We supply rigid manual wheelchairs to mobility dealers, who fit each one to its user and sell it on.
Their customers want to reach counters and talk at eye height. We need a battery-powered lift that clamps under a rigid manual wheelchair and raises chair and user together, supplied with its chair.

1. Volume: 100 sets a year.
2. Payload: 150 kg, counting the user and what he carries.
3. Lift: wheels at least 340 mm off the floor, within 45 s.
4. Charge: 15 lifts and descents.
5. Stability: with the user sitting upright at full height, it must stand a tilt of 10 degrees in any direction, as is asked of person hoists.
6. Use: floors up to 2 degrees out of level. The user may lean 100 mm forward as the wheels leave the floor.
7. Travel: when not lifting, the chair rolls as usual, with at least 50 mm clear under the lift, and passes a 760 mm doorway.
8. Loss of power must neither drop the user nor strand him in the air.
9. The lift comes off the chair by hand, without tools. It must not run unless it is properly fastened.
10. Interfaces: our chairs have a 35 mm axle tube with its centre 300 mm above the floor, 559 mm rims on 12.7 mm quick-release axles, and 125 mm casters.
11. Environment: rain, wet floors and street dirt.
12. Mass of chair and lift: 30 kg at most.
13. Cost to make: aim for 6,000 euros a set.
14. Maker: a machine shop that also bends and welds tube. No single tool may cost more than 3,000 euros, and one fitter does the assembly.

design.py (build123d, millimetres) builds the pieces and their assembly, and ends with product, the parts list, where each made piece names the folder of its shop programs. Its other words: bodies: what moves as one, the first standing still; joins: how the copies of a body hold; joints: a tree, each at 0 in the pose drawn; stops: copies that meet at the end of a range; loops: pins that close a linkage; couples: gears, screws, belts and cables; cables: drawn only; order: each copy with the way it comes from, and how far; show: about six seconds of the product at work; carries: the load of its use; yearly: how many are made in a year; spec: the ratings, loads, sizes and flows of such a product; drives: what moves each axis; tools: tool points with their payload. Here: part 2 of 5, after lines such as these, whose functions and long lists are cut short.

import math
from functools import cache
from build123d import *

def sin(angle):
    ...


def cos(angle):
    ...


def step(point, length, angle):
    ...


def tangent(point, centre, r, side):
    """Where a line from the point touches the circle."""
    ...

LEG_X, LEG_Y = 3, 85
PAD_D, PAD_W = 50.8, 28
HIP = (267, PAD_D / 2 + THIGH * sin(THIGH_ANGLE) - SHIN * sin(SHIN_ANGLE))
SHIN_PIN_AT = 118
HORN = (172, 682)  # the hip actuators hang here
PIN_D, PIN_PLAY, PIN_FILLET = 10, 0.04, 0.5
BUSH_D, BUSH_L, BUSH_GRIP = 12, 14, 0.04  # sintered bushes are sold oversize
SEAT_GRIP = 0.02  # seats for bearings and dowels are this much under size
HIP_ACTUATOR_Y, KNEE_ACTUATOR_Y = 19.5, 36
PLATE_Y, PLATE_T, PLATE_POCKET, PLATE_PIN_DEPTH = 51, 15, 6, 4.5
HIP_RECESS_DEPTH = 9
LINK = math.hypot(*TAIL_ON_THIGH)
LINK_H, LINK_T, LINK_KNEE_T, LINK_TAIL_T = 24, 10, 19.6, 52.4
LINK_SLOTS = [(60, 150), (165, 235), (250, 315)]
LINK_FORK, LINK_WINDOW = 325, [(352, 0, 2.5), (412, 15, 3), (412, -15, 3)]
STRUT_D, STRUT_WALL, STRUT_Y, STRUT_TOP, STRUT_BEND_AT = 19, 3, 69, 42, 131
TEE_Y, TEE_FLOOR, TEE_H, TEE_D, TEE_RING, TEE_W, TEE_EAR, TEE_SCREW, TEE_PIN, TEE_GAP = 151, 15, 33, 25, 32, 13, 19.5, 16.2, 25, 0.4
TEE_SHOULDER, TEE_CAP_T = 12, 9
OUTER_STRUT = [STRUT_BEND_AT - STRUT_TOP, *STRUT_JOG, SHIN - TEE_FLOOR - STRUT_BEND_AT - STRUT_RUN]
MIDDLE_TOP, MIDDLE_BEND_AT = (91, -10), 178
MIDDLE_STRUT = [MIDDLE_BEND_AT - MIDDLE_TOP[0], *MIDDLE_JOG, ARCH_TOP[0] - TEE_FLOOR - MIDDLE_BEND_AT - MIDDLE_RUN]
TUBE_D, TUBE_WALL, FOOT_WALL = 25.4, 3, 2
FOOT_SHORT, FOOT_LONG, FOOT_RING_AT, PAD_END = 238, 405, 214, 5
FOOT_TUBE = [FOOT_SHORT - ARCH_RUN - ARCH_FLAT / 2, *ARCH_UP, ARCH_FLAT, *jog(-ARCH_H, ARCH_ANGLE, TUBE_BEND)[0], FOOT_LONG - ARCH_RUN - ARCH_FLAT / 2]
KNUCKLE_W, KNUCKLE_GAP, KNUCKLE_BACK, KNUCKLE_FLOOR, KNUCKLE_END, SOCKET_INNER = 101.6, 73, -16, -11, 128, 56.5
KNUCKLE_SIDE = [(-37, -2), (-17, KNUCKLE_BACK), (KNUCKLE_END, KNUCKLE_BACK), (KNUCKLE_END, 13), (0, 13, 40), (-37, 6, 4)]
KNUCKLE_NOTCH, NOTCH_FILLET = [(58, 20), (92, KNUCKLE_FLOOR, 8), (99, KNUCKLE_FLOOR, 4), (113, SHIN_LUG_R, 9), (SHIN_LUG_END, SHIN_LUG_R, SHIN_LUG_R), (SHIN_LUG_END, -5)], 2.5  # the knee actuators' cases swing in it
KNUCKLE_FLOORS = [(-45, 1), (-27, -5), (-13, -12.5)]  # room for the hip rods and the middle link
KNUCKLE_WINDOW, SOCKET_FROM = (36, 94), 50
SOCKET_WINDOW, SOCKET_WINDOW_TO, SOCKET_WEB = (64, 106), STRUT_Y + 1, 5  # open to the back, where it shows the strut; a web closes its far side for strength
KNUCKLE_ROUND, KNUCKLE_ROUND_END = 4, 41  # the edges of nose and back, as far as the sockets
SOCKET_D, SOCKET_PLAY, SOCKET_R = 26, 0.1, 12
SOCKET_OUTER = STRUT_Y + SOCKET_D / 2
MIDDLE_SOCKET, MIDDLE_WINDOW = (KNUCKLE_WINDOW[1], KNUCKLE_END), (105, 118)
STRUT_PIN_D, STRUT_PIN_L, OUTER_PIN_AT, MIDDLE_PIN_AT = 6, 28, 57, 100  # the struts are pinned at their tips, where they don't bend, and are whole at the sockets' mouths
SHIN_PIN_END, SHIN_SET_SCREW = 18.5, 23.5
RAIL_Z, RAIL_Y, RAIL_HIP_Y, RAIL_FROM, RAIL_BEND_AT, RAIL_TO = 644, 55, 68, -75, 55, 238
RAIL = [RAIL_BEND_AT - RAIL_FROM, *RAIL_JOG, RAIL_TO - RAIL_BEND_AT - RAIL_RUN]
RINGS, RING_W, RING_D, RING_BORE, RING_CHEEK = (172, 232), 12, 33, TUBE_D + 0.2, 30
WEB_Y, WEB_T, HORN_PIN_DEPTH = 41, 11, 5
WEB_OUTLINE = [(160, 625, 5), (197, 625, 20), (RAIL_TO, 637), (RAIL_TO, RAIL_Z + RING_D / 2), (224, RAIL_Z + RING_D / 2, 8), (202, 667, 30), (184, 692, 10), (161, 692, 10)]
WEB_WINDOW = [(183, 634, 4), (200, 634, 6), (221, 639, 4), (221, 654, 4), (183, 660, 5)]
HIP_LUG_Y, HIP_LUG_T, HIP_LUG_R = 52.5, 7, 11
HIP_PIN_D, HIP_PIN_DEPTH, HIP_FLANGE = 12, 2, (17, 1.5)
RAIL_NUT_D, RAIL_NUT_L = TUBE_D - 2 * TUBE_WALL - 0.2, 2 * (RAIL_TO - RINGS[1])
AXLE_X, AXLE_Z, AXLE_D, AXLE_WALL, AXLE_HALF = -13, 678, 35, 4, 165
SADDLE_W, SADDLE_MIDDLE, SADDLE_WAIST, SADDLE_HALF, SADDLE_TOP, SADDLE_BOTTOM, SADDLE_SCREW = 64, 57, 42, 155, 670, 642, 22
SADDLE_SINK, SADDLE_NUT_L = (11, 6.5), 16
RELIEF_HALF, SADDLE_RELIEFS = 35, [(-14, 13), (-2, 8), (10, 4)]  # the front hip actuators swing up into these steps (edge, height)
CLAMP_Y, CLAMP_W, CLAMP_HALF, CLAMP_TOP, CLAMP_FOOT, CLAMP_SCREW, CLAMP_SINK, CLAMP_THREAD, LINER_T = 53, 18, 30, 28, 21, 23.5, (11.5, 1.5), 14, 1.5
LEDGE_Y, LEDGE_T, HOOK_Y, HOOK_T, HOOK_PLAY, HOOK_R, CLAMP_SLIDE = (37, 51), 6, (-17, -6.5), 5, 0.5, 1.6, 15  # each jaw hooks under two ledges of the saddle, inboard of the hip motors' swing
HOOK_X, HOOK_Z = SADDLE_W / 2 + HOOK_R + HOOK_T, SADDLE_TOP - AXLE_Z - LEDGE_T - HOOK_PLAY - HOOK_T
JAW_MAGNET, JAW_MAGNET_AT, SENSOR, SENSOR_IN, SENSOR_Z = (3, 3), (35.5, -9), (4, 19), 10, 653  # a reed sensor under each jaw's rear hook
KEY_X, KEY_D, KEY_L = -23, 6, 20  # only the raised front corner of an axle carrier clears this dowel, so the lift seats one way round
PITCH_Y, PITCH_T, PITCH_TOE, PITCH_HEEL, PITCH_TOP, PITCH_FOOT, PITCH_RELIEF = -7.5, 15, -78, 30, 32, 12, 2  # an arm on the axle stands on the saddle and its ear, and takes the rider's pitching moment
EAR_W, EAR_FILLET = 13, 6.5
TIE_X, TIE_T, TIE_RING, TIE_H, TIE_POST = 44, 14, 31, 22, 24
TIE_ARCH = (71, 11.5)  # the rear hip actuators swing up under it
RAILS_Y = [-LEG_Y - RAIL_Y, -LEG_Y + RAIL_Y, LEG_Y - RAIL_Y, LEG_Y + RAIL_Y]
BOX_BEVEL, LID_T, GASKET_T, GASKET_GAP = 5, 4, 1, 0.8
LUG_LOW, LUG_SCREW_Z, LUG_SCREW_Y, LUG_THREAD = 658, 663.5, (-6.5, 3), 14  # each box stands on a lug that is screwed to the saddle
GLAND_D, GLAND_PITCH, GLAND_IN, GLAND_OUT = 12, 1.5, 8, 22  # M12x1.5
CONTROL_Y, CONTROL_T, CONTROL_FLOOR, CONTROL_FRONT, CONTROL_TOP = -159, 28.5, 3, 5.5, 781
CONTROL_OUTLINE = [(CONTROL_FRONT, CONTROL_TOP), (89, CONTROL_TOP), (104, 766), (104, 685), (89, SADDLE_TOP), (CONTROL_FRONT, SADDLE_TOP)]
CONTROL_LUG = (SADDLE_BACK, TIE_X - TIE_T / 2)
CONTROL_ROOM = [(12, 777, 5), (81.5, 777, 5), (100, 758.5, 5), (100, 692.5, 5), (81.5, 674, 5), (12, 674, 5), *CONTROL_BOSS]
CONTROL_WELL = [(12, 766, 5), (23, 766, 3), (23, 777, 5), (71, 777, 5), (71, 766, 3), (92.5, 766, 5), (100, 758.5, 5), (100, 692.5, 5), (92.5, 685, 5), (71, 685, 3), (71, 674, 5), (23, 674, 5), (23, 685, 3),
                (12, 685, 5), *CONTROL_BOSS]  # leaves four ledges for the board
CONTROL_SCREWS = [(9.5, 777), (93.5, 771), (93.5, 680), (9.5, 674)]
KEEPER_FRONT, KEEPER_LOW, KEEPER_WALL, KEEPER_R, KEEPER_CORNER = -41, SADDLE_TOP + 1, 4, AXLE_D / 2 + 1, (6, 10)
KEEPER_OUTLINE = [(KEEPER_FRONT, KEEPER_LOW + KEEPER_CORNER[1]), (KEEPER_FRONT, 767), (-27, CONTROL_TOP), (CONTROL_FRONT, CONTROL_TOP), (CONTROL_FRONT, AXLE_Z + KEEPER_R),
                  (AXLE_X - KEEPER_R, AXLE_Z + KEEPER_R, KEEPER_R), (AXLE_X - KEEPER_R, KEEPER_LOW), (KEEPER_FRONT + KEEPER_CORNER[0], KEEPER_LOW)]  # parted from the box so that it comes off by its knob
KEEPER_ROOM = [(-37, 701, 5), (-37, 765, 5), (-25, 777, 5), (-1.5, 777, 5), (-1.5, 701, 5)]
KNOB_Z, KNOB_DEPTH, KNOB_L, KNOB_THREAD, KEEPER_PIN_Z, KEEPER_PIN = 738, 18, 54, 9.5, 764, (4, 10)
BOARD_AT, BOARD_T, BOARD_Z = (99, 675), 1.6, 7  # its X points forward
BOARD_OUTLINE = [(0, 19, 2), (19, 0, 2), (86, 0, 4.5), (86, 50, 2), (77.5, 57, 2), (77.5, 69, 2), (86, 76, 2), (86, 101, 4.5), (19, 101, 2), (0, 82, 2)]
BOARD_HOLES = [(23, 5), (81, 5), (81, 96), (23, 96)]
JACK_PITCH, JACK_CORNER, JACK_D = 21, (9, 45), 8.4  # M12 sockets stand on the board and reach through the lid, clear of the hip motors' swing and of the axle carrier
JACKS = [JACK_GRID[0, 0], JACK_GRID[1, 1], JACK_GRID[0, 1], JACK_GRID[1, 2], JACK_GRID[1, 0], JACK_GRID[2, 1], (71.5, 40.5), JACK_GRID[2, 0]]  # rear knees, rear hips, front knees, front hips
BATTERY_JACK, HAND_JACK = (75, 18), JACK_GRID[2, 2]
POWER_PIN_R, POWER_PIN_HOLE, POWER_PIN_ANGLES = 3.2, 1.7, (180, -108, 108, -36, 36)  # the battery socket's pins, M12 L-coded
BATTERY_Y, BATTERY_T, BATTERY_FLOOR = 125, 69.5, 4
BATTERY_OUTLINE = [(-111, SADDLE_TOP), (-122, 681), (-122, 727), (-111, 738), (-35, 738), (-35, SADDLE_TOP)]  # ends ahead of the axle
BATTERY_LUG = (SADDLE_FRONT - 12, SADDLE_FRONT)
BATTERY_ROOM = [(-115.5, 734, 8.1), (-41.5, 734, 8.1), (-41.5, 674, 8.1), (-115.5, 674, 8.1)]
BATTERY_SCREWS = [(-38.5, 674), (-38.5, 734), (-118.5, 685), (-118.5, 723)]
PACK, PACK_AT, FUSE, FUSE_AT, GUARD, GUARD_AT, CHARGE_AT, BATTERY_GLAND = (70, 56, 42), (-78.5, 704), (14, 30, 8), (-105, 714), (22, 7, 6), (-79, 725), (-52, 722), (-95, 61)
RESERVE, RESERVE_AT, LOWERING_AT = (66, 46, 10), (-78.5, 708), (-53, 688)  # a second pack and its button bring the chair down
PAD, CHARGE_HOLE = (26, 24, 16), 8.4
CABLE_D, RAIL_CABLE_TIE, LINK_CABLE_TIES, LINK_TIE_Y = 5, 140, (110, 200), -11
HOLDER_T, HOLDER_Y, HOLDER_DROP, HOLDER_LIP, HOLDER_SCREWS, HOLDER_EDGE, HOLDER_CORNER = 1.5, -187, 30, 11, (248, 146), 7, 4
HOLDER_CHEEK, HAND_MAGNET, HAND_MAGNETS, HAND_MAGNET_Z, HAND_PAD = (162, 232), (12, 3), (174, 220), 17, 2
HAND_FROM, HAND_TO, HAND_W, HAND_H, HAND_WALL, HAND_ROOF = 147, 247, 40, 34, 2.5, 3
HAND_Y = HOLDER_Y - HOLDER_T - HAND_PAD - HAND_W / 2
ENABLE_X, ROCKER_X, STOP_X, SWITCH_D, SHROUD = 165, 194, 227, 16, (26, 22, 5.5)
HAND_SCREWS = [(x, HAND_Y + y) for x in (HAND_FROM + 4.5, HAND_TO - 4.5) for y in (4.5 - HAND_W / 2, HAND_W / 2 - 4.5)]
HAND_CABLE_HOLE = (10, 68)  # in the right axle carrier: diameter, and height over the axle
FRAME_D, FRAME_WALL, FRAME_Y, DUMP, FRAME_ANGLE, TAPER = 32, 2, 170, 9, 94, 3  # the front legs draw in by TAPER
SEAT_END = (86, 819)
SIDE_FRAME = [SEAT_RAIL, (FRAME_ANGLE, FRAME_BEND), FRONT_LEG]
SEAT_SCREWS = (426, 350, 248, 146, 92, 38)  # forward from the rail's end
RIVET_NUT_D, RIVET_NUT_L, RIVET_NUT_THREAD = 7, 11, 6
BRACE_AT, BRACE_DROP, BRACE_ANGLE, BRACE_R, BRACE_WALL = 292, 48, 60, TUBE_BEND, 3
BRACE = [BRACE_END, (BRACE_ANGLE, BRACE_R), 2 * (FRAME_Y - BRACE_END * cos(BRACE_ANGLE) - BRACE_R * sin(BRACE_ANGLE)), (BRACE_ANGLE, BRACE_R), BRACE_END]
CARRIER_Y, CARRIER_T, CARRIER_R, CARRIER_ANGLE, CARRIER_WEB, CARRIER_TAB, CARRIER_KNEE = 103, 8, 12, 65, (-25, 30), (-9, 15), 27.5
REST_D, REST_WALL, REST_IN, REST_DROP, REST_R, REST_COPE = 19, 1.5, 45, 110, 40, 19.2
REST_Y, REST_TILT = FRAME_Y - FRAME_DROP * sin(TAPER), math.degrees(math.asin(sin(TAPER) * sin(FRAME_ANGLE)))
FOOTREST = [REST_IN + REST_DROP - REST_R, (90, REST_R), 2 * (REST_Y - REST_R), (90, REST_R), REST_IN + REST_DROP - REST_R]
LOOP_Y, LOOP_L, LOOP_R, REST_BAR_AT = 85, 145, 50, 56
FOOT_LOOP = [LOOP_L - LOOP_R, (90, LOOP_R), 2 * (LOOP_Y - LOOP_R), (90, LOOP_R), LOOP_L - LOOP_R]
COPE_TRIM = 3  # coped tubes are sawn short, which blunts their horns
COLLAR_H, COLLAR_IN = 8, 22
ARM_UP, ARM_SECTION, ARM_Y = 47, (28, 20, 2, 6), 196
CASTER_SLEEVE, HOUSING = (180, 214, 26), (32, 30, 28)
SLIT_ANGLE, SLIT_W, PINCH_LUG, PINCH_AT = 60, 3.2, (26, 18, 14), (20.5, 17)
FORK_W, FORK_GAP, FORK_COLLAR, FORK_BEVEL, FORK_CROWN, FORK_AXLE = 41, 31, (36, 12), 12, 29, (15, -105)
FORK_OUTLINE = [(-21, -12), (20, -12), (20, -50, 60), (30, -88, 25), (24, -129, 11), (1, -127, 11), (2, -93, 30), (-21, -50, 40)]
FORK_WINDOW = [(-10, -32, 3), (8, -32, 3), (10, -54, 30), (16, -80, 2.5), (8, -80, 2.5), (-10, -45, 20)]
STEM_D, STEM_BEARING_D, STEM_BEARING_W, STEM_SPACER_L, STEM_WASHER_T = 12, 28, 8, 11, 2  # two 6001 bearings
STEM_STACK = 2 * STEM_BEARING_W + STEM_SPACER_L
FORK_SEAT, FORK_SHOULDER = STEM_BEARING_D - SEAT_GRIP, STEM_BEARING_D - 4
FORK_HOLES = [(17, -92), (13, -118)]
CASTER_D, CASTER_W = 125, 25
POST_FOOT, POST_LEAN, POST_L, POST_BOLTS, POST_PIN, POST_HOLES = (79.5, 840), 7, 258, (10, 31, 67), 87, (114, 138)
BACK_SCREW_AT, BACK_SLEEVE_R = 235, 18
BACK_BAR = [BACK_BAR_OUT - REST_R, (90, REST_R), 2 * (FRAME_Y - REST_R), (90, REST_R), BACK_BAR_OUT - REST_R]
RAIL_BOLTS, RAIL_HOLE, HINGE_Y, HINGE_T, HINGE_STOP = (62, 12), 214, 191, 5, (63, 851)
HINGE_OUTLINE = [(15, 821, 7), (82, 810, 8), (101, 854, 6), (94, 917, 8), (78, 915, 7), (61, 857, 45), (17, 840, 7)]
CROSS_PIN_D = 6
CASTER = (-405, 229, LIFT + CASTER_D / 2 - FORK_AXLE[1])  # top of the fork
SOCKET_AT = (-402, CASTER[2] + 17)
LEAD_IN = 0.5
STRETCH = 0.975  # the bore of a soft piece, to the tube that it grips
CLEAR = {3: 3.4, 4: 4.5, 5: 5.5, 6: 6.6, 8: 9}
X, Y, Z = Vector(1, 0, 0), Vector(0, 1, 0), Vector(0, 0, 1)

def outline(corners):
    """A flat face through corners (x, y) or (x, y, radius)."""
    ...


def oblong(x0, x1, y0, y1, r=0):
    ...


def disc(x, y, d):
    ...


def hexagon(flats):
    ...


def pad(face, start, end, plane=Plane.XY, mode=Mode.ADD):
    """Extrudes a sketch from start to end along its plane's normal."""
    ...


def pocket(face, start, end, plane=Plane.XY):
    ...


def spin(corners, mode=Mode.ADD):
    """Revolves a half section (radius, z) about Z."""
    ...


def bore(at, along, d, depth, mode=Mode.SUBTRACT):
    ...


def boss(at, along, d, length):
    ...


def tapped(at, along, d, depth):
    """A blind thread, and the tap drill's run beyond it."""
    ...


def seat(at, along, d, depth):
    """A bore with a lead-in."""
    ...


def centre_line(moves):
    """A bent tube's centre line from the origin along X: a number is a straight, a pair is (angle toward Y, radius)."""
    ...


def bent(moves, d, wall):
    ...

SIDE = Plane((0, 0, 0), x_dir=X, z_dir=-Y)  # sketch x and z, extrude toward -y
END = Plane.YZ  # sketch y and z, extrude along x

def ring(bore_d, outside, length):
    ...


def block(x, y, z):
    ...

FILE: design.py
def make_middle_link():
    """X from the knee pin to the tail pin, Y across the leg."""
    r = LINK_H / 2
    half = [(-r, LINK_KNEE_T / 2), (r, LINK_KNEE_T / 2), (r + 3, LINK_T / 2, 5), (LINK_FORK, LINK_T / 2, 60), (LINK - 30, 20, 20), (LINK - 15, LINK_TAIL_T / 2), (LINK + r, LINK_TAIL_T / 2)]
    with BuildPart() as link:
        pad(outline(half + [(c[0], -c[1], *c[2:]) for c in reversed(half)]), -r, r)
        pad(oblong(-r, LINK + r, -r, r, r), -LINK_TAIL_T, LINK_TAIL_T, SIDE, Mode.INTERSECT)
        pocket(outline(LINK_WINDOW), -r, r)
        pocket(oblong(LINK - 8, LINK + 2 * r, -15, 15, 4), -r, r)
        for start, end in LINK_SLOTS:
            pocket(oblong(start, end, -5, 5, 5), -LINK_T, LINK_T, SIDE)
        for x, width in ((0, LINK_KNEE_T), (LINK, LINK_TAIL_T)):
            seat((x, -width / 2, 0), Y, PIN_D, width)
        bore((0, 0, 0), Z, 4, r)  # M4 set screw
    return link.part


def pin_profile(length, d=PIN_D - PIN_PLAY):
    return [(d / 2 - 0.5, -length / 2), (d / 2, 0.5 - length / 2), (d / 2, length / 2 - 0.5), (d / 2 - 0.5, length / 2)]


THIGH_PIN_L, HORN_PIN_L, SHIN_PIN_L = 2 * (PLATE_Y + PLATE_PIN_DEPTH), 2 * (WEB_Y + HORN_PIN_DEPTH), STRUT_Y - STRUT_D / 2 - 0.5 - SHIN_PIN_END
COLLAR_D, COLLAR_L, PIN_THREAD = 14, 2 * HIP_ACTUATOR_Y - BUSH_L - 0.4, 12
SPACER_L = WEB_Y - HIP_ACTUATOR_Y - BUSH_L / 2 - 0.2


def pin(length, ends, collar=0):
    with BuildPart() as part:
        spin([(0, -length / 2), *pin_profile(length), (0, length / 2)])
        if collar:
            r = (PIN_D - PIN_PLAY) / 2
            spin([(r - 1, -collar), (r, -collar), (r, -collar / 2, PIN_FILLET), (COLLAR_D / 2, -collar / 2), (COLLAR_D / 2, collar / 2), (r, collar / 2, PIN_FILLET), (r, collar), (r - 1, collar)])
        for end in ends:
            tapped((0, 0, end * length / 2), -end * Z, 5, PIN_THREAD)
    return part.part


def make_thigh_pin():
    return pin(THIGH_PIN_L, (1, -1))


def make_horn_pin():
    return pin(HORN_PIN_L, (1, -1), COLLAR_L)


def make_shin_pin():
    """The thread in its end takes a puller."""
    return pin(SHIN_PIN_L, (1,))


HIP_PIN_L = PLATE_Y + HIP_RECESS_DEPTH + HIP_PIN_DEPTH - HIP_LUG_Y + 0.2
HIP_PIN = [(HIP_PIN_D / 2 - 0.3, HIP_PIN_L), ((HIP_PIN_D - PIN_PLAY) / 2, HIP_PIN_L - 0.3), ((HIP_PIN_D - PIN_PLAY) / 2, 0, PIN_FILLET), (HIP_FLANGE[0] / 2, 0), (HIP_FLANGE[0] / 2, -HIP_FLANGE[1])]


def make_hip_pin():
    """z = 0 under the flange; its tip sits in the thigh plate, so that the screw takes no shear."""
    with BuildPart() as part:
        spin([(0, HIP_PIN_L), *HIP_PIN, (0, -HIP_FLANGE[1])])
        bore((0, 0, HIP_PIN_L), -Z, 5, HIP_PIN_L + HIP_FLANGE[1])  # M5
    return part.part


def make_pin_spacer():
    return ring(PIN_D + 0.1, COLLAR_D, SPACER_L)


def make_knuckle():
    """Its sockets' cross holes let the shin pins in; the outer struts then shut them in."""
    top, s = Plane((0, 0, 0), x_dir=X, z_dir=Y), SOCKET_D / 2  # sketch x and -z, extrude along y
    half, outer, y = KNUCKLE_W / 2, SOCKET_OUTER, MIDDLE_TOP[1]
    with BuildPart() as notch:
        pad(outline([*KNUCKLE_NOTCH, (KNUCKLE_END + 12, -5), (KNUCKLE_END + 12, 30), (KNUCKLE_NOTCH[0][0], 30)]), -SOCKET_INNER, SOCKET_INNER)
        fillet([e for e in notch.edges() if abs(e.center().Z) > half and e.center().Y < 15 and e.center().X < KNUCKLE_END + 2], NOTCH_FILLET)
    with BuildPart() as knuckle:
        pad(outline(KNUCKLE_SIDE), -SOCKET_INNER, SOCKET_INNER)
        add(notch.part, mode=Mode.SUBTRACT)
        for side in (1, -1):
            pocket(oblong(-2 * SOCKET_FROM, SOCKET_FROM, side * half, side * outer, 4), -30, 30, top)
        r, nose, heel = KNUCKLE_ROUND, Vector(*KNUCKLE_SIDE[0]), Vector(*KNUCKLE_SIDE[1])
        corner, slope = outline([(0, -1), (2 * r, -1), (2 * r, 0), (r, 0, r), (r, r), (0, r)]), (heel - nose).normalized()
        for side in (1, -1):
            out = Z * side * (half + r)
            pocket(corner, 0, side * (heel - nose).length * 2, Plane(nose - slope * 3 * r + out, x_dir=-side * Z, z_dir=side * slope))
            run_out = Plane((KNUCKLE_ROUND_END, KNUCKLE_BACK, out.Z), x_dir=-side * Z, z_dir=side * X)
            pocket(corner, side * (nose.X - KNUCKLE_ROUND_END), 0, run_out)
            revolve(run_out * corner, Axis(run_out.origin, Y), mode=Mode.SUBTRACT)
        for x, floor in KNUCKLE_FLOORS:
            pocket(oblong(x, KNUCKLE_WINDOW[1] - 10, -KNUCKLE_GAP / 2, KNUCKLE_GAP / 2, 4), floor, 30, top)
        pocket(oblong(*KNUCKLE_WINDOW, -KNUCKLE_GAP / 2, KNUCKLE_GAP / 2, 4), -30, 30, top)
        pocket(oblong(90, 140, -SHIN_PIN_END, SHIN_PIN_END), KNUCKLE_FLOOR, 30, top)
        for side in (1, -1):
            lug = -side * KNEE_ACTUATOR_Y
            pad(outline([(KNUCKLE_BACK, side * SOCKET_INNER), (s, side * SOCKET_INNER), (s, side * outer, SOCKET_R), (KNUCKLE_BACK, side * outer, SOCKET_R)]), SOCKET_FROM, KNUCKLE_END, END)
            pocket(oblong(*SOCKET_WINDOW, -side * half, -side * SOCKET_WINDOW_TO, 4), -30, SOCKET_WEB, top)
            pocket(oblong(96, 140, lug - BUSH_L / 2 - 0.2, lug + BUSH_L / 2 + 0.2), KNUCKLE_FLOOR, 30, top)
            seat((KNUCKLE_END, 0, side * STRUT_Y), -X, STRUT_D + SOCKET_PLAY, KNUCKLE_END - SOCKET_FROM)
            seat((0, 0, side * half), -side * Z, BUSH_D, half)
            bore((SHIN_PIN_AT, 0, side * SHIN_PIN_END), side * Z, PIN_D, outer)
            bore((SHIN_PIN_AT, 0, side * SHIN_SET_SCREW), -Y, 4, -KNUCKLE_BACK)  # M4 set screw
            bore((OUTER_PIN_AT, -30, side * STRUT_Y), Y, STRUT_PIN_D, 60)
        pad(outline([(y - s, -s, SOCKET_R), (y + s, -s), (y + s, s), (y - s, s, SOCKET_R)]), *MIDDLE_SOCKET, END)
        pocket(oblong(*MIDDLE_WINDOW, -s - 1, s + 1), -30, KNUCKLE_BACK, top)
        seat((MIDDLE_SOCKET[1], y, 0), -X, STRUT_D + SOCKET_PLAY, MIDDLE_SOCKET[1] - MIDDLE_SOCKET[0])
        bore((MIDDLE_PIN_AT, -30, 0), Y, 4, 60)
    return knuckle.part


def strut_pin(moves):
    """Where the tee's pin crosses a strut."""
    return centre_line(moves) @ 1 - X * (TEE_PIN - TEE_FLOOR)


def make_outer_strut():
    with BuildPart() as strut:
        bent(OUTER_STRUT, STRUT_D, STRUT_WALL)
        bore((OUTER_PIN_AT - STRUT_TOP, 0, -STRUT_D), Z, STRUT_PIN_D, 2 * STRUT_D)
        bore(strut_pin(OUTER_STRUT) - Z * STRUT_D, Z, 4, 2 * STRUT_D)
    return strut.part


def make_middle_strut():
    with BuildPart() as strut:
        bent(MIDDLE_STRUT, STRUT_D, STRUT_WALL)
        for at in (Vector(MIDDLE_PIN_AT - MIDDLE_TOP[0], 0, 0), strut_pin(MIDDLE_STRUT)):
            bore(at - Y * STRUT_D, Y, 4, 2 * STRUT_D)
    return strut.part


def make_foot_tube():
    with BuildPart() as foot:
        bent(FOOT_TUBE, TUBE_D, FOOT_WALL)
    return foot.part


def make_tee():
    """The foot tube lies along Y, the strut comes down Z."""
    with BuildPart() as tee:
        pad(oblong(-TEE_EAR, TEE_EAR, -TEE_W / 2, TEE_W / 2), TEE_GAP, TEE_SHOULDER)
        boss((0, 0, TEE_SHOULDER), Z, TEE_D, TEE_H - TEE_SHOULDER)
        bore((0, -TEE_D, 0), Y, TUBE_D, 2 * TEE_D)
        seat((0, 0, TEE_H), -Z, STRUT_D + SOCKET_PLAY, TEE_H - TEE_FLOOR)
        bore((-TEE_D, 0, TEE_PIN), X, 4, 2 * TEE_D)
        for x in (-TEE_SCREW, TEE_SCREW):
            bore((x, 0, 0), Z, 3, TEE_SHOULDER)  # M3
    return tee.part


def make_tee_cap():
    with BuildPart() as cap:
        pad(disc(0, 0, TEE_RING) & oblong(-TEE_RING, TEE_RING, -TEE_RING, -TEE_GAP), -TEE_W / 2, TEE_W / 2, SIDE)
        pad(oblong(-TEE_EAR, TEE_EAR, -TEE_CAP_T, -TEE_GAP), -TEE_W / 2, TEE_W / 2, SIDE)
        bore((0, -TEE_D, 0), Y, TUBE_D, 2 * TEE_D)
        for x in (-TEE_SCREW, TEE_SCREW):
            bore((x, 0, 0), -Z, CLEAR[3], TEE_RING)
    return cap.part


def foot_pad(floor):
    r, grip = PAD_D / 2, STRETCH * TUBE_D / 2
    with BuildPart() as part:
        spin([(0 if floor else grip, 0), (r, 0, 4), (r, PAD_W, 4), (grip, PAD_W), *([(grip, floor), (0, floor)] if floor else [])])
    return part.part


def make_foot_cap():
    return foot_pad(PAD_END)


def make_foot_ring():
    return foot_pad(0)


# ---- Frame pieces
def rail_screw(leg):
    """The saddle holds a rail of the rear (1) or the front leg (-1) down near its tail, where it bends least."""
    return AXLE_X - leg * SADDLE_SCREW


def rail_holes(leg):
    """For the saddle's screw and the hip bracket's; both lie on top, so that the side in tension is whole."""
    return [(leg * (rail_screw(leg) - LEG_X) - RAIL_FROM, 0, CLEAR[6]), (RINGS[1] - RAIL_FROM, RAIL_HIP_Y - RAIL_Y, CLEAR[5])]


def rail(leg, under):
    """X from the inner end to the hip; the underside looks toward Z times under."""
    with BuildPart() as part:
        bent(RAIL, TUBE_D, TUBE_WALL)
        for x, y, d in rail_holes(leg):
            bore((x, y, 0), -under * Z, d, TUBE_D)
    return part.part


def make_rear_outer_rail():
    return rail(1, 1)


def make_rear_inner_rail():
    return rail(1, -1)


def make_front_outer_rail():
    return rail(-1, 1)


def make_front_inner_rail():
    return rail(-1, -1)


def barrel_nut(d, length):
    with BuildPart() as barrel:
        boss((0, 0, 0), Z, RAIL_NUT_D, length)
        chamfer(barrel.edges().filter_by(GeomType.CIRCLE).sort_by(Axis.Z)[-1], LEAD_IN)
        bore((-RAIL_NUT_D, 0, length / 2), X, d, 2 * RAIL_NUT_D)
    return barrel.part


def make_rail_nut():
    """Closes a rail's end, and takes the hip bracket's M5 screw."""
    return barrel_nut(5, RAIL_NUT_L)


def make_saddle_nut():
    """Lies in a rail under the saddle's M6 screw."""
    return barrel_nut(6, SADDLE_NUT_L)


def hip_bracket(side):
    """x as on the leg, y from the leg's middle, z from the rail's centre; side 1 lies toward -y."""
    lower = lambda corners: outline([(c[0], c[1] - RAIL_Z, *c[2:]) for c in corners])
    face, r, hip = WEB_Y + WEB_T, RING_D / 2, HIP[1] - RAIL_Z
    with BuildPart() as bracket:
        pad(lower(WEB_OUTLINE), WEB_Y, face, SIDE)
        pocket(lower(WEB_WINDOW), WEB_Y, face, SIDE)
        centre, low, high = (-RAIL_HIP_Y, 0), (-face, WEB_OUTLINE[0][1] - RAIL_Z), (-face, RING_CHEEK)
        wide = [(1 - face, low[1]), low, tangent(low, centre, r, -1), centre, tangent(high, centre, r, 1), (*high, 4), (-face, RING_CHEEK + 6), (1 - face, RING_CHEEK + 6)]
        for x, cheek in zip(RINGS, (outline(wide), oblong(-RAIL_HIP_Y, -face, -r, r))):
            pad(disc(*centre, RING_D), x - RING_W / 2, x + RING_W / 2, END)
            pad(cheek, x - RING_W / 2, x + RING_W / 2, END)
        lug = [(RAIL_TO, -r), (HIP[0] - 8, hip - HIP_LUG_R, 20), (HIP[0] + HIP_LUG_R, hip - HIP_LUG_R, HIP_LUG_R), (HIP[0] + HIP_LUG_R, hip + 7, HIP_LUG_R - 1), (RAIL_TO, r)]
        pad(outline(lug), HIP_LUG_Y, HIP_LUG_Y + HIP_LUG_T, SIDE)
        seat((RINGS[0] - RING_W / 2, *centre), X, RING_BORE, RAIL_TO - RINGS[0] + RING_W / 2)
        seat((HIP[0], -HIP_LUG_Y - HIP_LUG_T, hip), Y, HIP_PIN_D + 2, HIP_LUG_T)
        seat((HORN[0], -WEB_Y, HORN[1] - RAIL_Z), -Y, PIN_D, HORN_PIN_DEPTH)
        bore((HORN[0], -WEB_Y, HORN[1] - RAIL_Z), -Y, CLEAR[5], WEB_T)
        bore((RINGS[1], -RAIL_HIP_Y, 0), Z, CLEAR[5], RING_D)
        if side < 0:
            mirror(about=Plane.XZ, mode=Mode.REPLACE)
    return bracket.part


def make_left_hip_bracket():
    return hip_bracket(1)


def make_right_hip_bracket():
    return hip_bracket(-1)


SADDLE_SCREWS = [(rail_screw(1 if y < 0 else -1), y) for y in RAILS_Y]
CONTROL_LUG_Y, BATTERY_LUG_Y = ([y + beside for beside in LUG_SCREW_Y] for y in (RAILS_Y[0], RAILS_Y[-1]))
LUG_THREADS = [((s * SADDLE_W / 2, y, LUG_SCREW_Z - AXLE_Z), (-s, 0, 0)) for s, places in ((1, CONTROL_LUG_Y), (-1, BATTERY_LUG_Y)) for y in places]


SENSORS = [(SADDLE_MIDDLE / 2, s * (CLAMP_Y + JAW_MAGNET_AT[1]), SENSOR_Z - AXLE_Z) for s in (-1, 1)]


def make_axle_saddle():
    """About the axle's centre."""
    w, middle, waist, top, bottom, r = SADDLE_W / 2, SADDLE_MIDDLE / 2, SADDLE_WAIST / 2, SADDLE_TOP - AXLE_Z, SADDLE_BOTTOM - AXLE_Z, RING_BORE / 2
    ear = [(x, PITCH_Y + s * EAR_W / 2, corner) for x, s, corner in ((-middle, 1, EAR_FILLET), (PITCH_TOE - 1, 1, 1), (PITCH_TOE - 1, -1, 1), (-middle, -1, EAR_FILLET))]

    def plan(narrow):
        shoulder = [(middle, narrow + middle - w, 6.5), (w, narrow, 1)]
        quarter = [*shoulder, (w, 65, 6), (waist, 75, 10), (waist, 113, 10), (w, 123, 6), (w, SADDLE_HALF, 4)]
        return outline([*((x, -y, r) for x, y, r in reversed(quarter)), *quarter, (-w, SADDLE_HALF, 4), *((-x, y, r) for x, y, r in reversed(shoulder)), *ear, *((-x, -y, r) for x, y, r in quarter)])

    with BuildPart() as saddle:
        pad(plan(LEDGE_Y[1]), bottom, top - LEDGE_T)
        pad(plan(LEDGE_Y[0]), top - LEDGE_T, top)
        bore((0, -SADDLE_HALF, 0), Y, AXLE_D, 2 * SADDLE_HALF)  # the chair's 35 mm axle tube
        for x, y in SADDLE_SCREWS:
            pocket(outline([(y - r, bottom - 5), (y + r, bottom - 5), *((y + s * r, RAIL_Z - AXLE_Z + TUBE_D / 2, r) for s in (1, -1))]), -w - EAR_FILLET, w, END)
            bore((x - AXLE_X, y, top), -Z, CLEAR[6], top - bottom)
            bore((x - AXLE_X, y, top), -Z, *SADDLE_SINK)
        for s in (1, -1):
            pocket(oblong(-w, w, s * RAILS_Y[-1], s * (SADDLE_HALF + 1)), bottom, RAIL_Z + 5 - AXLE_Z)
            for x in (-CLAMP_SCREW, CLAMP_SCREW):
                tapped((x, s * CLAMP_Y, top), -Z, 6, CLAMP_THREAD)
        pocket(oblong(-waist + 5, waist - 5, -122, -50, 6.5), bottom, bottom + 11)
        for edge, high in SADDLE_RELIEFS:
            pocket(oblong(-2 * w, edge, LEG_Y - RELIEF_HALF, LEG_Y + RELIEF_HALF, 6.5), bottom, bottom + high)
        bore((KEY_X, CARRIER_Y, top), -Z, KEY_D - SEAT_GRIP, KEY_L / 2 + 1)
        for point, along in LUG_THREADS:
            tapped(point, along, 5, LUG_THREAD + 1)
        for point in SENSORS:
            bore(point, -X, SENSOR[0] + 0.1, SENSOR_IN)
    return saddle.part


def make_pitch_arm():
    """Sketched in x and z about the axle's centre, and welded to it in a jig. A rider who leans 100 forward puts 4.5 kN on its toe, and 0.75 kN on each clamp lever."""
    foot, under = SADDLE_TOP - AXLE_Z, SADDLE_TOP - AXLE_Z + PITCH_RELIEF
    toe, heel = PITCH_TOE + PITCH_FOOT, PITCH_HEEL - PITCH_FOOT / 2
    with BuildPart() as arm:
        pad(outline([(PITCH_TOE, foot), (toe, foot), (toe + PITCH_RELIEF, under), (heel - PITCH_RELIEF, under), (heel, foot), (PITCH_HEEL, foot), (PITCH_HEEL, PITCH_TOP, 28), (-AXLE_D / 2 - 5, PITCH_TOP, 40),
                     (PITCH_TOE, foot + PITCH_FOOT, 4)]), 0, PITCH_T)
        bore((0, 0, 0), Z, AXLE_D + 0.1, PITCH_T)
    return arm.part

def make_clamp_jaw():
    """Its hooks hold the axle down by themselves; the levers take up their play. Two turns free the levers from their seats, and the jaw slides inward off the ledges."""
    w, r, foot = CLAMP_HALF, AXLE_D / 2 + LINER_T, SADDLE_TOP - AXLE_Z + 1
    leg, lip = HOOK_X - HOOK_T, SADDLE_MIDDLE / 2 + HOOK_PLAY
    arch = [(w, CLAMP_FOOT), (17, CLAMP_FOOT, 3), (9, CLAMP_TOP, 10)]
    hook = [(leg, foot, HOOK_R), (leg, HOOK_Z + HOOK_T, HOOK_R), (lip, HOOK_Z + HOOK_T), (lip, HOOK_Z), (HOOK_X, HOOK_Z, 1), (HOOK_X, foot, 4), (w, foot + 14, 6)]
    with BuildPart() as jaw:
        for side, (start, end) in ((hook, HOOK_Y), ([(w, foot)], (HOOK_Y[1], CLAMP_W / 2))):
            half = [(r, r, r), (r, foot), *side, *arch]
            pad(outline(half + [(-c[0], *c[1:]) for c in reversed(half)]), -end, -start, SIDE)
        for s in (1, -1):
            x = s * CLAMP_SCREW
            pocket(oblong(x - CLEAR[6] / 2, x + CLEAR[6] / 2, -CLEAR[6] / 2, CLAMP_W, CLEAR[6] / 2), foot, CLAMP_FOOT)
            bore((x, 0, CLAMP_FOOT - CLAMP_SINK[1]), Z, CLAMP_SINK[0], CLAMP_TOP)
            bore((s * JAW_MAGNET_AT[0], JAW_MAGNET_AT[1], HOOK_Z), Z, JAW_MAGNET[0] + 0.1, JAW_MAGNET[1])
    return jaw.part


def make_clamp_liner():
    r = AXLE_D / 2
    with BuildPart() as liner:
        pad((disc(0, 0, AXLE_D + 2 * LINER_T) - disc(0, 0, AXLE_D)) & oblong(-2 * r, 2 * r, 0, 2 * r), -CLAMP_W / 2, CLAMP_W / 2, SIDE)
    return liner.part


def make_clamp_lever():
    with BuildPart() as lever:
        boss((0, 0, 0), Z, 11, 20)
        boss((0, 0, 0), -Z, 6, 40)
        pad(oblong(-4, 4, 0, 40, 3.9), 14, 20)
    return lever.part


def make_rail_tie():
    """Sketched in y and z about the rails' centres; Z runs along the rails."""
    (span, under), top, h = TIE_ARCH, SADDLE_TOP - RAIL_Z, TIE_H / 2
    arch = [(RAILS_Y[0] - TIE_POST / 2, 0), (RAILS_Y[0], -h), (-LEG_Y - span / 2, -h), (-LEG_Y - span / 2, under, 5), (-LEG_Y + span / 2, under, 5), (-LEG_Y + span / 2, -h),
            (RAILS_Y[-1], -h), (RAILS_Y[-1], h), (RAILS_Y[1] + 8, h), (RAILS_Y[1] - 12, top, 10), (RAILS_Y[0] - TIE_POST / 2, top, 2)]
    with BuildPart() as tie:
        pad(outline(arch), -TIE_T / 2, TIE_T / 2)
        for y in RAILS_Y:
            pad(disc(y, 0, TIE_RING), -TIE_T / 2, TIE_T / 2)
            seat((y, 0, TIE_T / 2), -Z, RING_BORE, TIE_T)
        for y, z, rib in ((-LEG_Y, (under + top) / 2, (top - under) / 2 - 3), (LEG_Y, 0, h - 3.5)):
            pocket(disc(y, z, 2 * rib), -TIE_T, TIE_T)
            for s in (1, -1):
                pocket(outline([(y + s * 11, z - rib, 1.6), (y + s * 40, z + rib, 1.6), (y + s * 11, z + rib, 1.6)]), -TIE_T, TIE_T)
        for y in CONTROL_LUG_Y:
            bore((y, LUG_SCREW_Z - RAIL_Z, -TIE_T), Z, CLEAR[5], 2 * TIE_T)
    return tie.part


def tub(corners, bevel, room, depth, floor):
    """A box's body: sketched in x and z, its face on Z = 0 and bevelled along the corners given, open toward -Z."""
    pad(outline(corners), -depth, 0)
    middles = [Vector(*a).add(Vector(*b)) / 2 for a, b in zip(bevel, bevel[1:])]
    chamfer([e for e in edges().group_by(Axis.Z)[-1] if any((e.center() - m).length < 0.1 for m in middles)], BOX_BEVEL)
    pocket(outline(room), -depth, -floor)


def lug_and_threads(lug, screws_at, depth, lid_screws):
    pad(oblong(*lug, LUG_LOW, SADDLE_TOP), -depth, 0)
    for z in screws_at:
        bore((lug[0], LUG_SCREW_Z, z), X, CLEAR[5], lug[1] - lug[0])
    for x, y in lid_screws:
        tapped((x, y, -depth), Z, 3, 9)


def on_board(point):
    return BOARD_AT[0] - point[0], BOARD_AT[1] + point[1]


def make_control_box():
    with BuildPart() as box:
        tub(CONTROL_OUTLINE, CONTROL_OUTLINE[:5], CONTROL_ROOM, CONTROL_T, BOARD_Z)
        pocket(outline(CONTROL_WELL), -BOARD_Z, -CONTROL_FLOOR)
        lug_and_threads(CONTROL_LUG, [CONTROL_Y - y for y in CONTROL_LUG_Y], CONTROL_T, CONTROL_SCREWS)
        for hole in BOARD_HOLES:
            tapped((*on_board(hole), -BOARD_Z), Z, 3, 4.3)
        tapped((CONTROL_FRONT, KNOB_Z, -KNOB_DEPTH), X, 6, KNOB_THREAD)
        bore((CONTROL_FRONT, KEEPER_PIN_Z, -KNOB_DEPTH), X, KEEPER_PIN[0] + 0.1, 4.5)
    return box.part


def make_axle_keeper():
    """Closes round the axle with 1 of play, as a guard behind the two jaws."""
    with BuildPart() as keeper:
        tub(KEEPER_OUTLINE, KEEPER_OUTLINE[:4], KEEPER_ROOM, CONTROL_T, CONTROL_FLOOR)
        bore((KEEPER_FRONT, KNOB_Z, -KNOB_DEPTH), X, CLEAR[6], CONTROL_FRONT - KEEPER_FRONT)
        bore((CONTROL_FRONT, KEEPER_PIN_Z, -KNOB_DEPTH), -X, KEEPER_PIN[0] - SEAT_GRIP, 2 * KEEPER_WALL)
    return keeper.part


def make_keeper_knob():
    with BuildPart() as knob:
        spin([(0, -KNOB_L), (3, -KNOB_L), (3, 0), (10, 0), (10, 8), (8, 8), (8, 14), (12, 14), (12, 28, 2), (0, 28)])
    return knob.part


def make_battery_box():
    with BuildPart() as box:
        tub(BATTERY_OUTLINE, BATTERY_OUTLINE[:5], BATTERY_ROOM, BATTERY_T, BATTERY_FLOOR)
        lug_and_threads(BATTERY_LUG, [BATTERY_Y - y for y in BATTERY_LUG_Y], BATTERY_T / 2, [])
        for x, y in BATTERY_SCREWS:
            tapped((x, y, -BATTERY_T), Z, 3, 9)
        bore((BATTERY_GLAND[0], SADDLE_TOP, -BATTERY_GLAND[1]), Y, GLAND_D, 5)
    return box.part


def lid(face, thickness, screws, holes=()):
    with BuildPart() as part:
        pad(face, 0, thickness)
        for x, y, d in [*((x, y, CLEAR[3]) for x, y in screws), *holes]:
            bore((x, y, 0), Z, d, thickness)
    return part.part


LID_SOCKETS = [on_board(point) for point in (*JACKS, BATTERY_JACK, HAND_JACK)]


def make_control_lid():
    return lid(outline(CONTROL_OUTLINE), LID_T, CONTROL_SCREWS, [(x, y, GLAND_D) for x, y in LID_SOCKETS])


def make_battery_lid():
    return lid(outline(BATTERY_OUTLINE), LID_T, BATTERY_SCREWS, [(*CHARGE_AT, CHARGE_HOLE), (*LOWERING_AT, SWITCH_D + 0.4)])


def make_control_gasket():
    return lid(outline(CONTROL_OUTLINE) - outline(CONTROL_ROOM), GASKET_T, CONTROL_SCREWS)


def make_battery_gasket():
    return lid(outline(BATTERY_OUTLINE) - outline(BATTERY_ROOM), GASKET_T, BATTERY_SCREWS)


def gland(cable_d):
    """M12x1.5, closed on its cable."""
    with BuildPart() as part:
        spin([(0, -GLAND_IN), (GLAND_D / 2, -GLAND_IN), (GLAND_D / 2, 5.5), (8.3, 5.5), (8.3, 16), (6, GLAND_OUT), (0, GLAND_OUT)])
        pad(hexagon(15), 0, 3.5)
        bore((0, 0, -GLAND_IN), Z, cable_d + 0.1, GLAND_IN + GLAND_OUT)
    return part.part


def make_carrier_grommet():
    r, inside = HAND_CABLE_HOLE[0] / 2, CABLE_D / 2 + 0.2
    with BuildPart() as part:
        spin([(inside, -1.5), (r + 1.5, -1.5), (r + 1.5, 0), (r, 0), (r, CARRIER_T), (r + 0.7, CARRIER_T), (r - 0.5, CARRIER_T + 1.5), (inside, CARRIER_T + 1.5)])
    return part.part


def make_controller_board():
    with BuildPart() as board:
        pad(outline(BOARD_OUTLINE), 0, BOARD_T)
        for x, y in BOARD_HOLES:
            bore((x, y, 0), Z, 3.2, BOARD_T)
        for angle in POWER_PIN_ANGLES:
            bore((*step(BATTERY_JACK, POWER_PIN_R, angle), 0), Z, POWER_PIN_HOLE, BOARD_T)
    return board.part


def make_battery_pack():
    """Six 18650 cells along X, with their protection board on their side, in a shrink sleeve."""
    with BuildPart() as pack:
        pad(oblong(-PACK[1] / 2, PACK[1] / 2, 0, PACK[2], 9), -PACK[0] / 2, PACK[0] / 2, END)
        pad(oblong(-PACK[0] / 2, PACK[0] / 2, -PACK[1] / 2, PACK[1] / 2, 3), 0, PACK[2], mode=Mode.INTERSECT)
    return pack.part


def make_battery_pad():
    """Firm foam, squeezed between pack and lid."""
    return block(*PAD)


def make_charge_socket():
    with BuildPart() as socket:
        spin([(0, -13), (3.25, -13), (3.25, -8), (4, -8), (4, 0), (5, 0), (5, 2), (2.8, 2), (2.8, -7), (1, -7), (1, 0), (0, 0)])
    return socket.part


def make_charge_cap():
    with BuildPart() as cap:
        spin([(4.9, 0), (6.5, 0), (6.5, 3.5, 1), (0, 3.5), (0, 2), (4.9, 2)])
    return cap.part


SHELL_H, SHELL_NOSE, M12_PLUG_L = 3.5, 8, 36
LID_OUT = CONTROL_T + GASKET_GAP + LID_T - BOARD_Z - BOARD_T  # over the board


def make_socket_shell():
    """Screwed into the lid on its O-ring; the plug's ring screws onto its M12x1."""
    with BuildPart() as shell:
        boss((0, 0, -LID_T), Z, GLAND_D, LID_T + SHELL_H + SHELL_NOSE)
        pad(hexagon(15), 0, SHELL_H)
        seat((0, 0, -LID_T), Z, JACK_D + 0.2, LID_T + SHELL_H + SHELL_NOSE)
    return shell.part


def make_socket_insert():
    """The contact carrier, soldered to the board; its O-ring slides into the shell as the lid goes on."""
    top = LID_OUT + SHELL_H + SHELL_NOSE - 1
    with BuildPart() as insert:
        spin([(0, 0), (5.2, 0), (5.2, 3), (JACK_D / 2, 3), (JACK_D / 2, top - 0.5), (JACK_D / 2 - 0.5, top), (0, top)])
    return insert.part


def make_m12_plug():
    with BuildPart() as plug:
        spin([(GLAND_D / 2, 0), (7.5, 0), (7.5, 12), (6, 13), (6, 26), (4, M12_PLUG_L), (0, M12_PLUG_L), (0, 9), (GLAND_D / 2, 9)])
    return plug.part


def hand_outline(inset=0):
    return oblong(HAND_FROM + inset, HAND_TO - inset, HAND_Y - HAND_W / 2 + inset, HAND_Y + HAND_W / 2 - inset, 4.5 - inset)


def make_hand_holder():
    """Held by two of the seat's screws. The pendant stands on its lip and clings to its cheek; some 100 N on it tip it off."""
    t, (front, back), lip, inner = HOLDER_T, HOLDER_SCREWS, HOLDER_Y - HOLDER_LIP, HOLDER_EDGE - FRAME_Y
    section = [(inner, 0), (HOLDER_Y, 0, t), (HOLDER_Y, -HOLDER_DROP - t, 2 * t), (lip, -HOLDER_DROP - t), (lip, -HOLDER_DROP), (HOLDER_Y - t, -HOLDER_DROP, t), (HOLDER_Y - t, t, 2 * t), (inner, t)]
    plan = oblong(back - HOLDER_EDGE, front + HOLDER_EDGE, HOLDER_Y + 2 * t, inner, HOLDER_CORNER) + oblong(*HOLDER_CHEEK, lip, inner, HOLDER_CORNER)
    with BuildPart() as holder:
        pad(outline(section), back - HOLDER_EDGE, front + HOLDER_EDGE, END)
        pad(plan, -2 * HOLDER_DROP, t, mode=Mode.INTERSECT)
        for x in HOLDER_SCREWS:
            bore((x, -FRAME_Y, 0), Z, CLEAR[5], t)
    return holder.part


def make_hand_plate():
    with BuildPart() as plate:
        pad(hand_outline(), 0, LID_T)
        for x, y, d in [*((x, y, CLEAR[3]) for x, y in HAND_SCREWS), (ENABLE_X, HAND_Y, GLAND_D)]:
            bore((x, y, 0), Z, d, LID_T)
    return plate.part


def make_hand_housing():
    with BuildPart() as housing:
        pad(hand_outline(), 0, HAND_H)
        fillet(housing.edges().group_by(Axis.Z)[-1], 3)
        pocket(hand_outline(HAND_WALL), 0, HAND_H - HAND_ROOF)
        for x, y in HAND_SCREWS:
            boss((x, y, 0), Z, 7, HAND_H - HAND_ROOF)
            bore((x, y, 0), Z, 2.3, 11)
        for x in HAND_MAGNETS:
            boss((x, HAND_Y + HAND_W / 2, HAND_MAGNET_Z), Y, HAND_MAGNET[0] + 6, HAND_PAD)
            bore((x, HAND_Y + HAND_W / 2 + HAND_PAD, HAND_MAGNET_Z), -Y, HAND_MAGNET[0] + 0.2, HAND_MAGNET[1])
        for x in (ENABLE_X, ROCKER_X):  # both lie sunk in shrouds, and both must be held
            pad(disc(x, HAND_Y, SHROUD[0]) - disc(x, HAND_Y, SHROUD[1]), HAND_H, HAND_H + SHROUD[2])
        for x in (ENABLE_X, ROCKER_X, STOP_X):
            bore((x, HAND_Y, HAND_H), -Z, SWITCH_D + 0.4, HAND_ROOF)
    return housing.part


def make_stop_button():
    with BuildPart() as button:
        spin([(0, -26), (7.5, -26), (7.5, -8), (8, -8), (8, 0), (10, 0), (10, 8), (8, 8), (8, 14), (12, 14), (12, 28, 2), (0, 28)])
    return button.part


def push_button(cap):
    with BuildPart() as button:
        spin([(0, -16), (7.5, -16), (7.5, -8), (8, -8), (8, 0), (9.5, 0), (9.5, 2), (6.5, 2), (6.5, cap), (0, cap)])
    return button.part


def make_enable_button():
    return push_button(SHROUD[2] - 0.5)


def make_lowering_button():
    """Its cap lies sunk in its bezel."""
    return push_button(1.5)


def make_rocker_switch():
    with BuildPart() as rocker:
        spin([(0, -16), (7.5, -16), (7.5, -8), (8, -8), (8, 0), (9.5, 0), (9.5, 2), (6.5, 2), (6.5, 4.5), (0, 3)])
    return rocker.part


# ---- Chair pieces
def on_side(point, angle, y=0):
    """A frame in the side view: X along angle, Y a quarter turn on, Z toward -y."""
    return Plane((point[0], y, point[1]), x_dir=(cos(angle), 0, sin(angle)), z_dir=-Y).location


SEAT = on_side(SEAT_END, 180 - DUMP)  # X forward along the seat rails, Y down
AXLE_ON_SEAT = (SEAT.inverse() * Pos(AXLE_X, 0, AXLE_Z)).position


def frame_place(side):
    return SEAT * Pos(0, 0, -side * FRAME_Y) * Rot(side * TAPER, 0, 0)


def leg_end(side):
    """The foot of a side frame's front leg, and the way up the leg."""
    line = centre_line(SIDE_FRAME).moved(frame_place(side))
    return line @ 1, -(line % 1)


def frame_axes(side):
    """Up and across the chair, as its side frame sees them."""
    return Vector(0, -cos(TAPER), side * sin(TAPER)), Vector(0, side * sin(TAPER), cos(TAPER))


FRAME_CROSS_HOLES = [*((x, CLEAR[6]) for x in RAIL_BOLTS), (RAIL_HOLE, 5.5)]


def side_frame(side):
    """X forward from the seat rail's end, Y down the plane of the bend."""
    up, across = frame_axes(side)
    with BuildPart() as frame:
        bent(SIDE_FRAME, FRAME_D, FRAME_WALL)
        for x in SEAT_SCREWS:
            bore((x, 0, 0), up, RIVET_NUT_D, FRAME_D)  # M5 rivet nut
        for x, d in FRAME_CROSS_HOLES:
            bore(X * x - across * FRAME_D, across, d, 2 * FRAME_D)
        bore(X * RAIL_HOLE, side * across, RIVET_NUT_D, FRAME_D)  # M5 rivet nut for the axle carrier
    return frame.part


def make_left_side_frame():
    return side_frame(-1)


def make_right_side_frame():
    return side_frame(1)


def make_cross_brace():
    with BuildPart() as brace:
        bent(BRACE, TUBE_D, BRACE_WALL)
        for end in (0, 1):
            bore(centre_line(BRACE) @ end - Z * FRAME_D, Z, FRAME_D, 2 * FRAME_D)  # coped to the seat rails
    return brace.part


REST_HOLE = REST_IN + COLLAR_H / 2 - REST_D / 2 * sin(REST_TILT)


def make_footrest_bow():
    with BuildPart() as bow:
        bent(FOOTREST, REST_D, REST_WALL)
        bore((REST_HOLE, 0, 0), Y, CLEAR[4], 2 * REST_Y)  # the collars' set screws enter here
    return bow.part


def make_footrest_loop():
    with BuildPart() as loop:
        bent(FOOT_LOOP, REST_D, REST_WALL)
        bore((0, -REST_D, 0), Y, REST_COPE, 2 * (LOOP_Y + REST_D))  # coped to the bow
    return loop.part


def make_footrest_bar():
    with BuildPart() as bar:
        boss((COPE_TRIM, 0, 0), X, REST_D, 2 * (LOOP_Y - COPE_TRIM))
        bore((0, 0, 0), X, REST_D - 2 * REST_WALL, 2 * LOOP_Y)
        for x in (0, 2 * LOOP_Y):
            bore((x, -REST_D, 0), Y, REST_COPE, 2 * REST_D)  # coped to the loop
    return bar.part


COLLAR_OUTSIDE = [(FRAME_D / 2, -COLLAR_H), (FRAME_D / 2, 0), (FRAME_D / 2 - FRAME_WALL - 0.05, 0), (FRAME_D / 2 - FRAME_WALL - 0.05, COLLAR_IN - 1), (FRAME_D / 2 - FRAME_WALL - 0.6, COLLAR_IN)]


REST_BORE = REST_D + 0.1
REST_WAY = Vector(0, sin(REST_TILT), cos(REST_TILT))


def make_footrest_collar():
    """Bored askew, since the legs of the footrest are parallel and those of the frame are not."""
    with BuildPart() as collar:
        spin([(0, -COLLAR_H), *COLLAR_OUTSIDE, (0, COLLAR_IN)])
        bore(-REST_WAY * 2 * COLLAR_H, REST_WAY, REST_BORE, 2 * COLLAR_IN)
        bore((0, 0, -COLLAR_H / 2), Y, 4, FRAME_D)  # M4 set screw
    return collar.part


def arm_place(side):
    """Z runs from the frame's front leg to the caster sleeve."""
    foot, up = leg_end(side)
    start, end = foot + up * ARM_UP, Vector(SOCKET_AT[0], side * ARM_Y, SOCKET_AT[1])
    way = (end - start).normalized()
    return Plane(start, x_dir=Z - way * way.Z, z_dir=way), (end - start).length


def arm_copes(side):
    """The two tubes that the arm is coped to: a point and a direction, in the arm's own frame."""
    plane, length = arm_place(side)
    local = lambda v: Vector(v.dot(plane.x_dir), v.dot(plane.y_dir), v.dot(plane.z_dir))
    return [(Vector(0, 0, 0), local(leg_end(side)[1])), (Vector(0, 0, length), local(Y))]


def caster_arm(side):
    (w, h, wall, r), length = ARM_SECTION, arm_place(side)[1]
    with BuildPart() as arm:
        pad(oblong(-w / 2, w / 2, -h / 2, h / 2, r), COPE_TRIM, length - COPE_TRIM)
        pocket(oblong(wall - w / 2, w / 2 - wall, wall - h / 2, h / 2 - wall, r - wall), 0, length)
        for at, along in arm_copes(side):
            bore(at - along * 40, along, FRAME_D, 80)
    return arm.part


def make_left_caster_arm():
    return caster_arm(-1)


def make_right_caster_arm():
    return caster_arm(1)


SLEEVE_L = CASTER_SLEEVE[1] - CASTER_SLEEVE[0]
SLEEVE_PINS, HOUSING_SPIGOT, SPIGOT_BORE, STEM_THREAD = (7, 21), 28, 12, 19


def make_caster_sleeve():
    """Slit toward X: a screw in its lug pinches it onto the housing, and two cross pins take a kerb's blow."""
    (reach, w, length), (x, z) = PINCH_LUG, PINCH_AT
    with BuildPart() as sleeve:
        boss((0, 0, 0), Z, FRAME_D, SLEEVE_L)
        pad(oblong(0, reach, -w / 2, w / 2, 2), z - length / 2, z + length / 2)
        fillet([e for e in sleeve.edges().filter_by(Axis.Z) if e.center().X < FRAME_D / 2 and abs(e.center().Y) > 1], 6)
        seat((0, 0, 0), Z, CASTER_SLEEVE[2], SLEEVE_L)
        pocket(oblong(0, FRAME_D, -SLIT_W / 2, SLIT_W / 2), 0, SLEEVE_L)
        bore((x, 0, z), Y, CLEAR[5], w)
        bore((x, 0, z), -Y, 5, w)  # M5
        for at_z in SLEEVE_PINS:
            bore((0, -FRAME_D, at_z), Y, CROSS_PIN_D, 2 * FRAME_D)
    return sleeve.part


def pin_way(side):
    return Vector(*step((0, 0), 1, side * SLIT_ANGLE + 90))


def stem_housing(side):
    """X points down, Z inward along the sleeve."""
    w, depth, h = HOUSING
    low, stem = SOCKET_AT[1] - CASTER[2] - STEM_WASHER_T, side * (CASTER[0] - SOCKET_AT[0])
    with BuildPart() as housing:
        pad(outline([(low, -w / 2 + stem, 2), (low, w / 2 + stem, 2), (low - h - 2, w / 2 + stem, 12), (low - h - 2, -w / 2 + stem, 12)]), -depth, 0)
        boss((0, 0, 0), Z, CASTER_SLEEVE[2] - 0.05, HOUSING_SPIGOT)
        tapped((low, stem, CASTER_SLEEVE[1] - CASTER[1]), -X, STEM_D, STEM_THREAD)
        bore((0, 0, 0), Z, SPIGOT_BORE, HOUSING_SPIGOT)
        for z in SLEEVE_PINS:
            bore(Z * z - pin_way(side) * FRAME_D, pin_way(side), CROSS_PIN_D, 2 * FRAME_D)
    return housing.part


def make_inner_spacer():
    return ring(STEM_D + 0.1, STEM_D + 4, STEM_SPACER_L)


def make_outer_spacer():
    return ring(FORK_SHOULDER, STEM_BEARING_D - 0.2, STEM_SPACER_L)


def make_left_stem_housing():
    return stem_housing(-1)


def make_right_stem_housing():
    return stem_housing(1)


def make_caster_fork():
    with BuildPart() as fork:
        pad(outline(FORK_OUTLINE), -FORK_W / 2, FORK_W / 2, SIDE)
        boss((0, 0, 0), -Z, *FORK_COLLAR)
        r, z = FORK_COLLAR[0] / 2, -FORK_COLLAR[1]
        spin([(r, z), (r + FORK_BEVEL, z), (r + FORK_BEVEL, z - FORK_BEVEL)], Mode.SUBTRACT)
        pocket(oblong(-FORK_GAP / 2, FORK_GAP / 2, -200, -FORK_CROWN, 7), -50, 50, END)
        pocket(outline(FORK_WINDOW), -FORK_W, FORK_W, SIDE)
        seat((0, 0, 0), -Z, FORK_SEAT, STEM_STACK)
        bore((0, 0, 0), -Z, FORK_SHOULDER, FORK_CROWN + 6)
        for (x, z), d in ((FORK_AXLE, 8.4), *((hole, 6.5) for hole in FORK_HOLES)):
            bore((x, -FORK_W, z), Y, d, 2 * FORK_W)
    return fork.part


def make_caster_wheel():
    r, w = CASTER_D / 2, CASTER_W / 2
    with BuildPart() as wheel:
        spin([(41, -w + 3), (44, -w), (r, -w, 11), (r, w, 11), (44, w), (41, w - 3)])
        spin([(6.05, -15), (11, -15), (13, -5), (13, 5), (11, 15), (6.05, 15)])
        for k in range(5):
            pad(Rot(0, 0, 72 * k + 180) * outline([(9, -7), (42, -2.5), (42, 2.5), (9, 7)]), -5, 5)
    return wheel.part


def make_caster_axle():
    with BuildPart() as axle:
        w = FORK_GAP / 2
        spin([(4, -w), (8, -w), (8, -15.1), (6, -15.1), (6, 15.1), (8, 15.1), (8, w), (4, w)])
    return axle.part


def make_back_post():
    with BuildPart() as post:
        bent([POST_L], TUBE_D, FRAME_WALL)
        for x, d in (*((x, CLEAR[6]) for x in POST_BOLTS), (POST_PIN, 6 - SEAT_GRIP), *((x, 5.5) for x in POST_HOLES)):
            bore((x, 0, -TUBE_D), Z, d, 2 * TUBE_D)
        bore((BACK_SCREW_AT, 0, 0), -Y, RIVET_NUT_D, TUBE_D)  # M5 rivet nut for the upholstery
    return post.part


def make_back_bar():
    with BuildPart() as bar:
        bent(BACK_BAR, REST_D, REST_WALL)
        for y in (0, 2 * FRAME_Y):
            bore((0, y, -REST_D), Z, TUBE_D, 2 * REST_D)  # coped to the posts
    return bar.part


HINGE_BOLTS = [*(step(SEAT_END, x, 180 - DUMP) for x in RAIL_BOLTS), *(step(POST_FOOT, x, 90 - POST_LEAN) for x in POST_BOLTS), HINGE_STOP]
HINGE_SLOTS = [((42, 835), 18), ((86, 889), 83)]


def make_hinge_plate():
    with BuildPart() as plate:
        pad(outline(HINGE_OUTLINE), 0, HINGE_T)
        for x, y in HINGE_BOLTS:
            bore((x, y, 0), Z, CLEAR[6], HINGE_T)
        for at, angle in HINGE_SLOTS:
            pocket(Pos(*at) * Rot(0, 0, angle) * oblong(-6, 6, -2, 2, 2), 0, HINGE_T)
    return plate.part


def saddle_spacer(tube, high):
    """The tube lies along X through the origin."""
    with BuildPart() as spacer:
        boss((0, 0, 0), Z, 19, high)
        bore((-20, 0, 0), X, tube, 40)
        bore((0, 0, 0), Z, 6.8, high)
    return spacer.part


def make_rail_spacer():
    return saddle_spacer(FRAME_D, HINGE_Y - FRAME_Y)


def make_post_spacer():
    return saddle_spacer(TUBE_D, HINGE_Y - FRAME_Y)
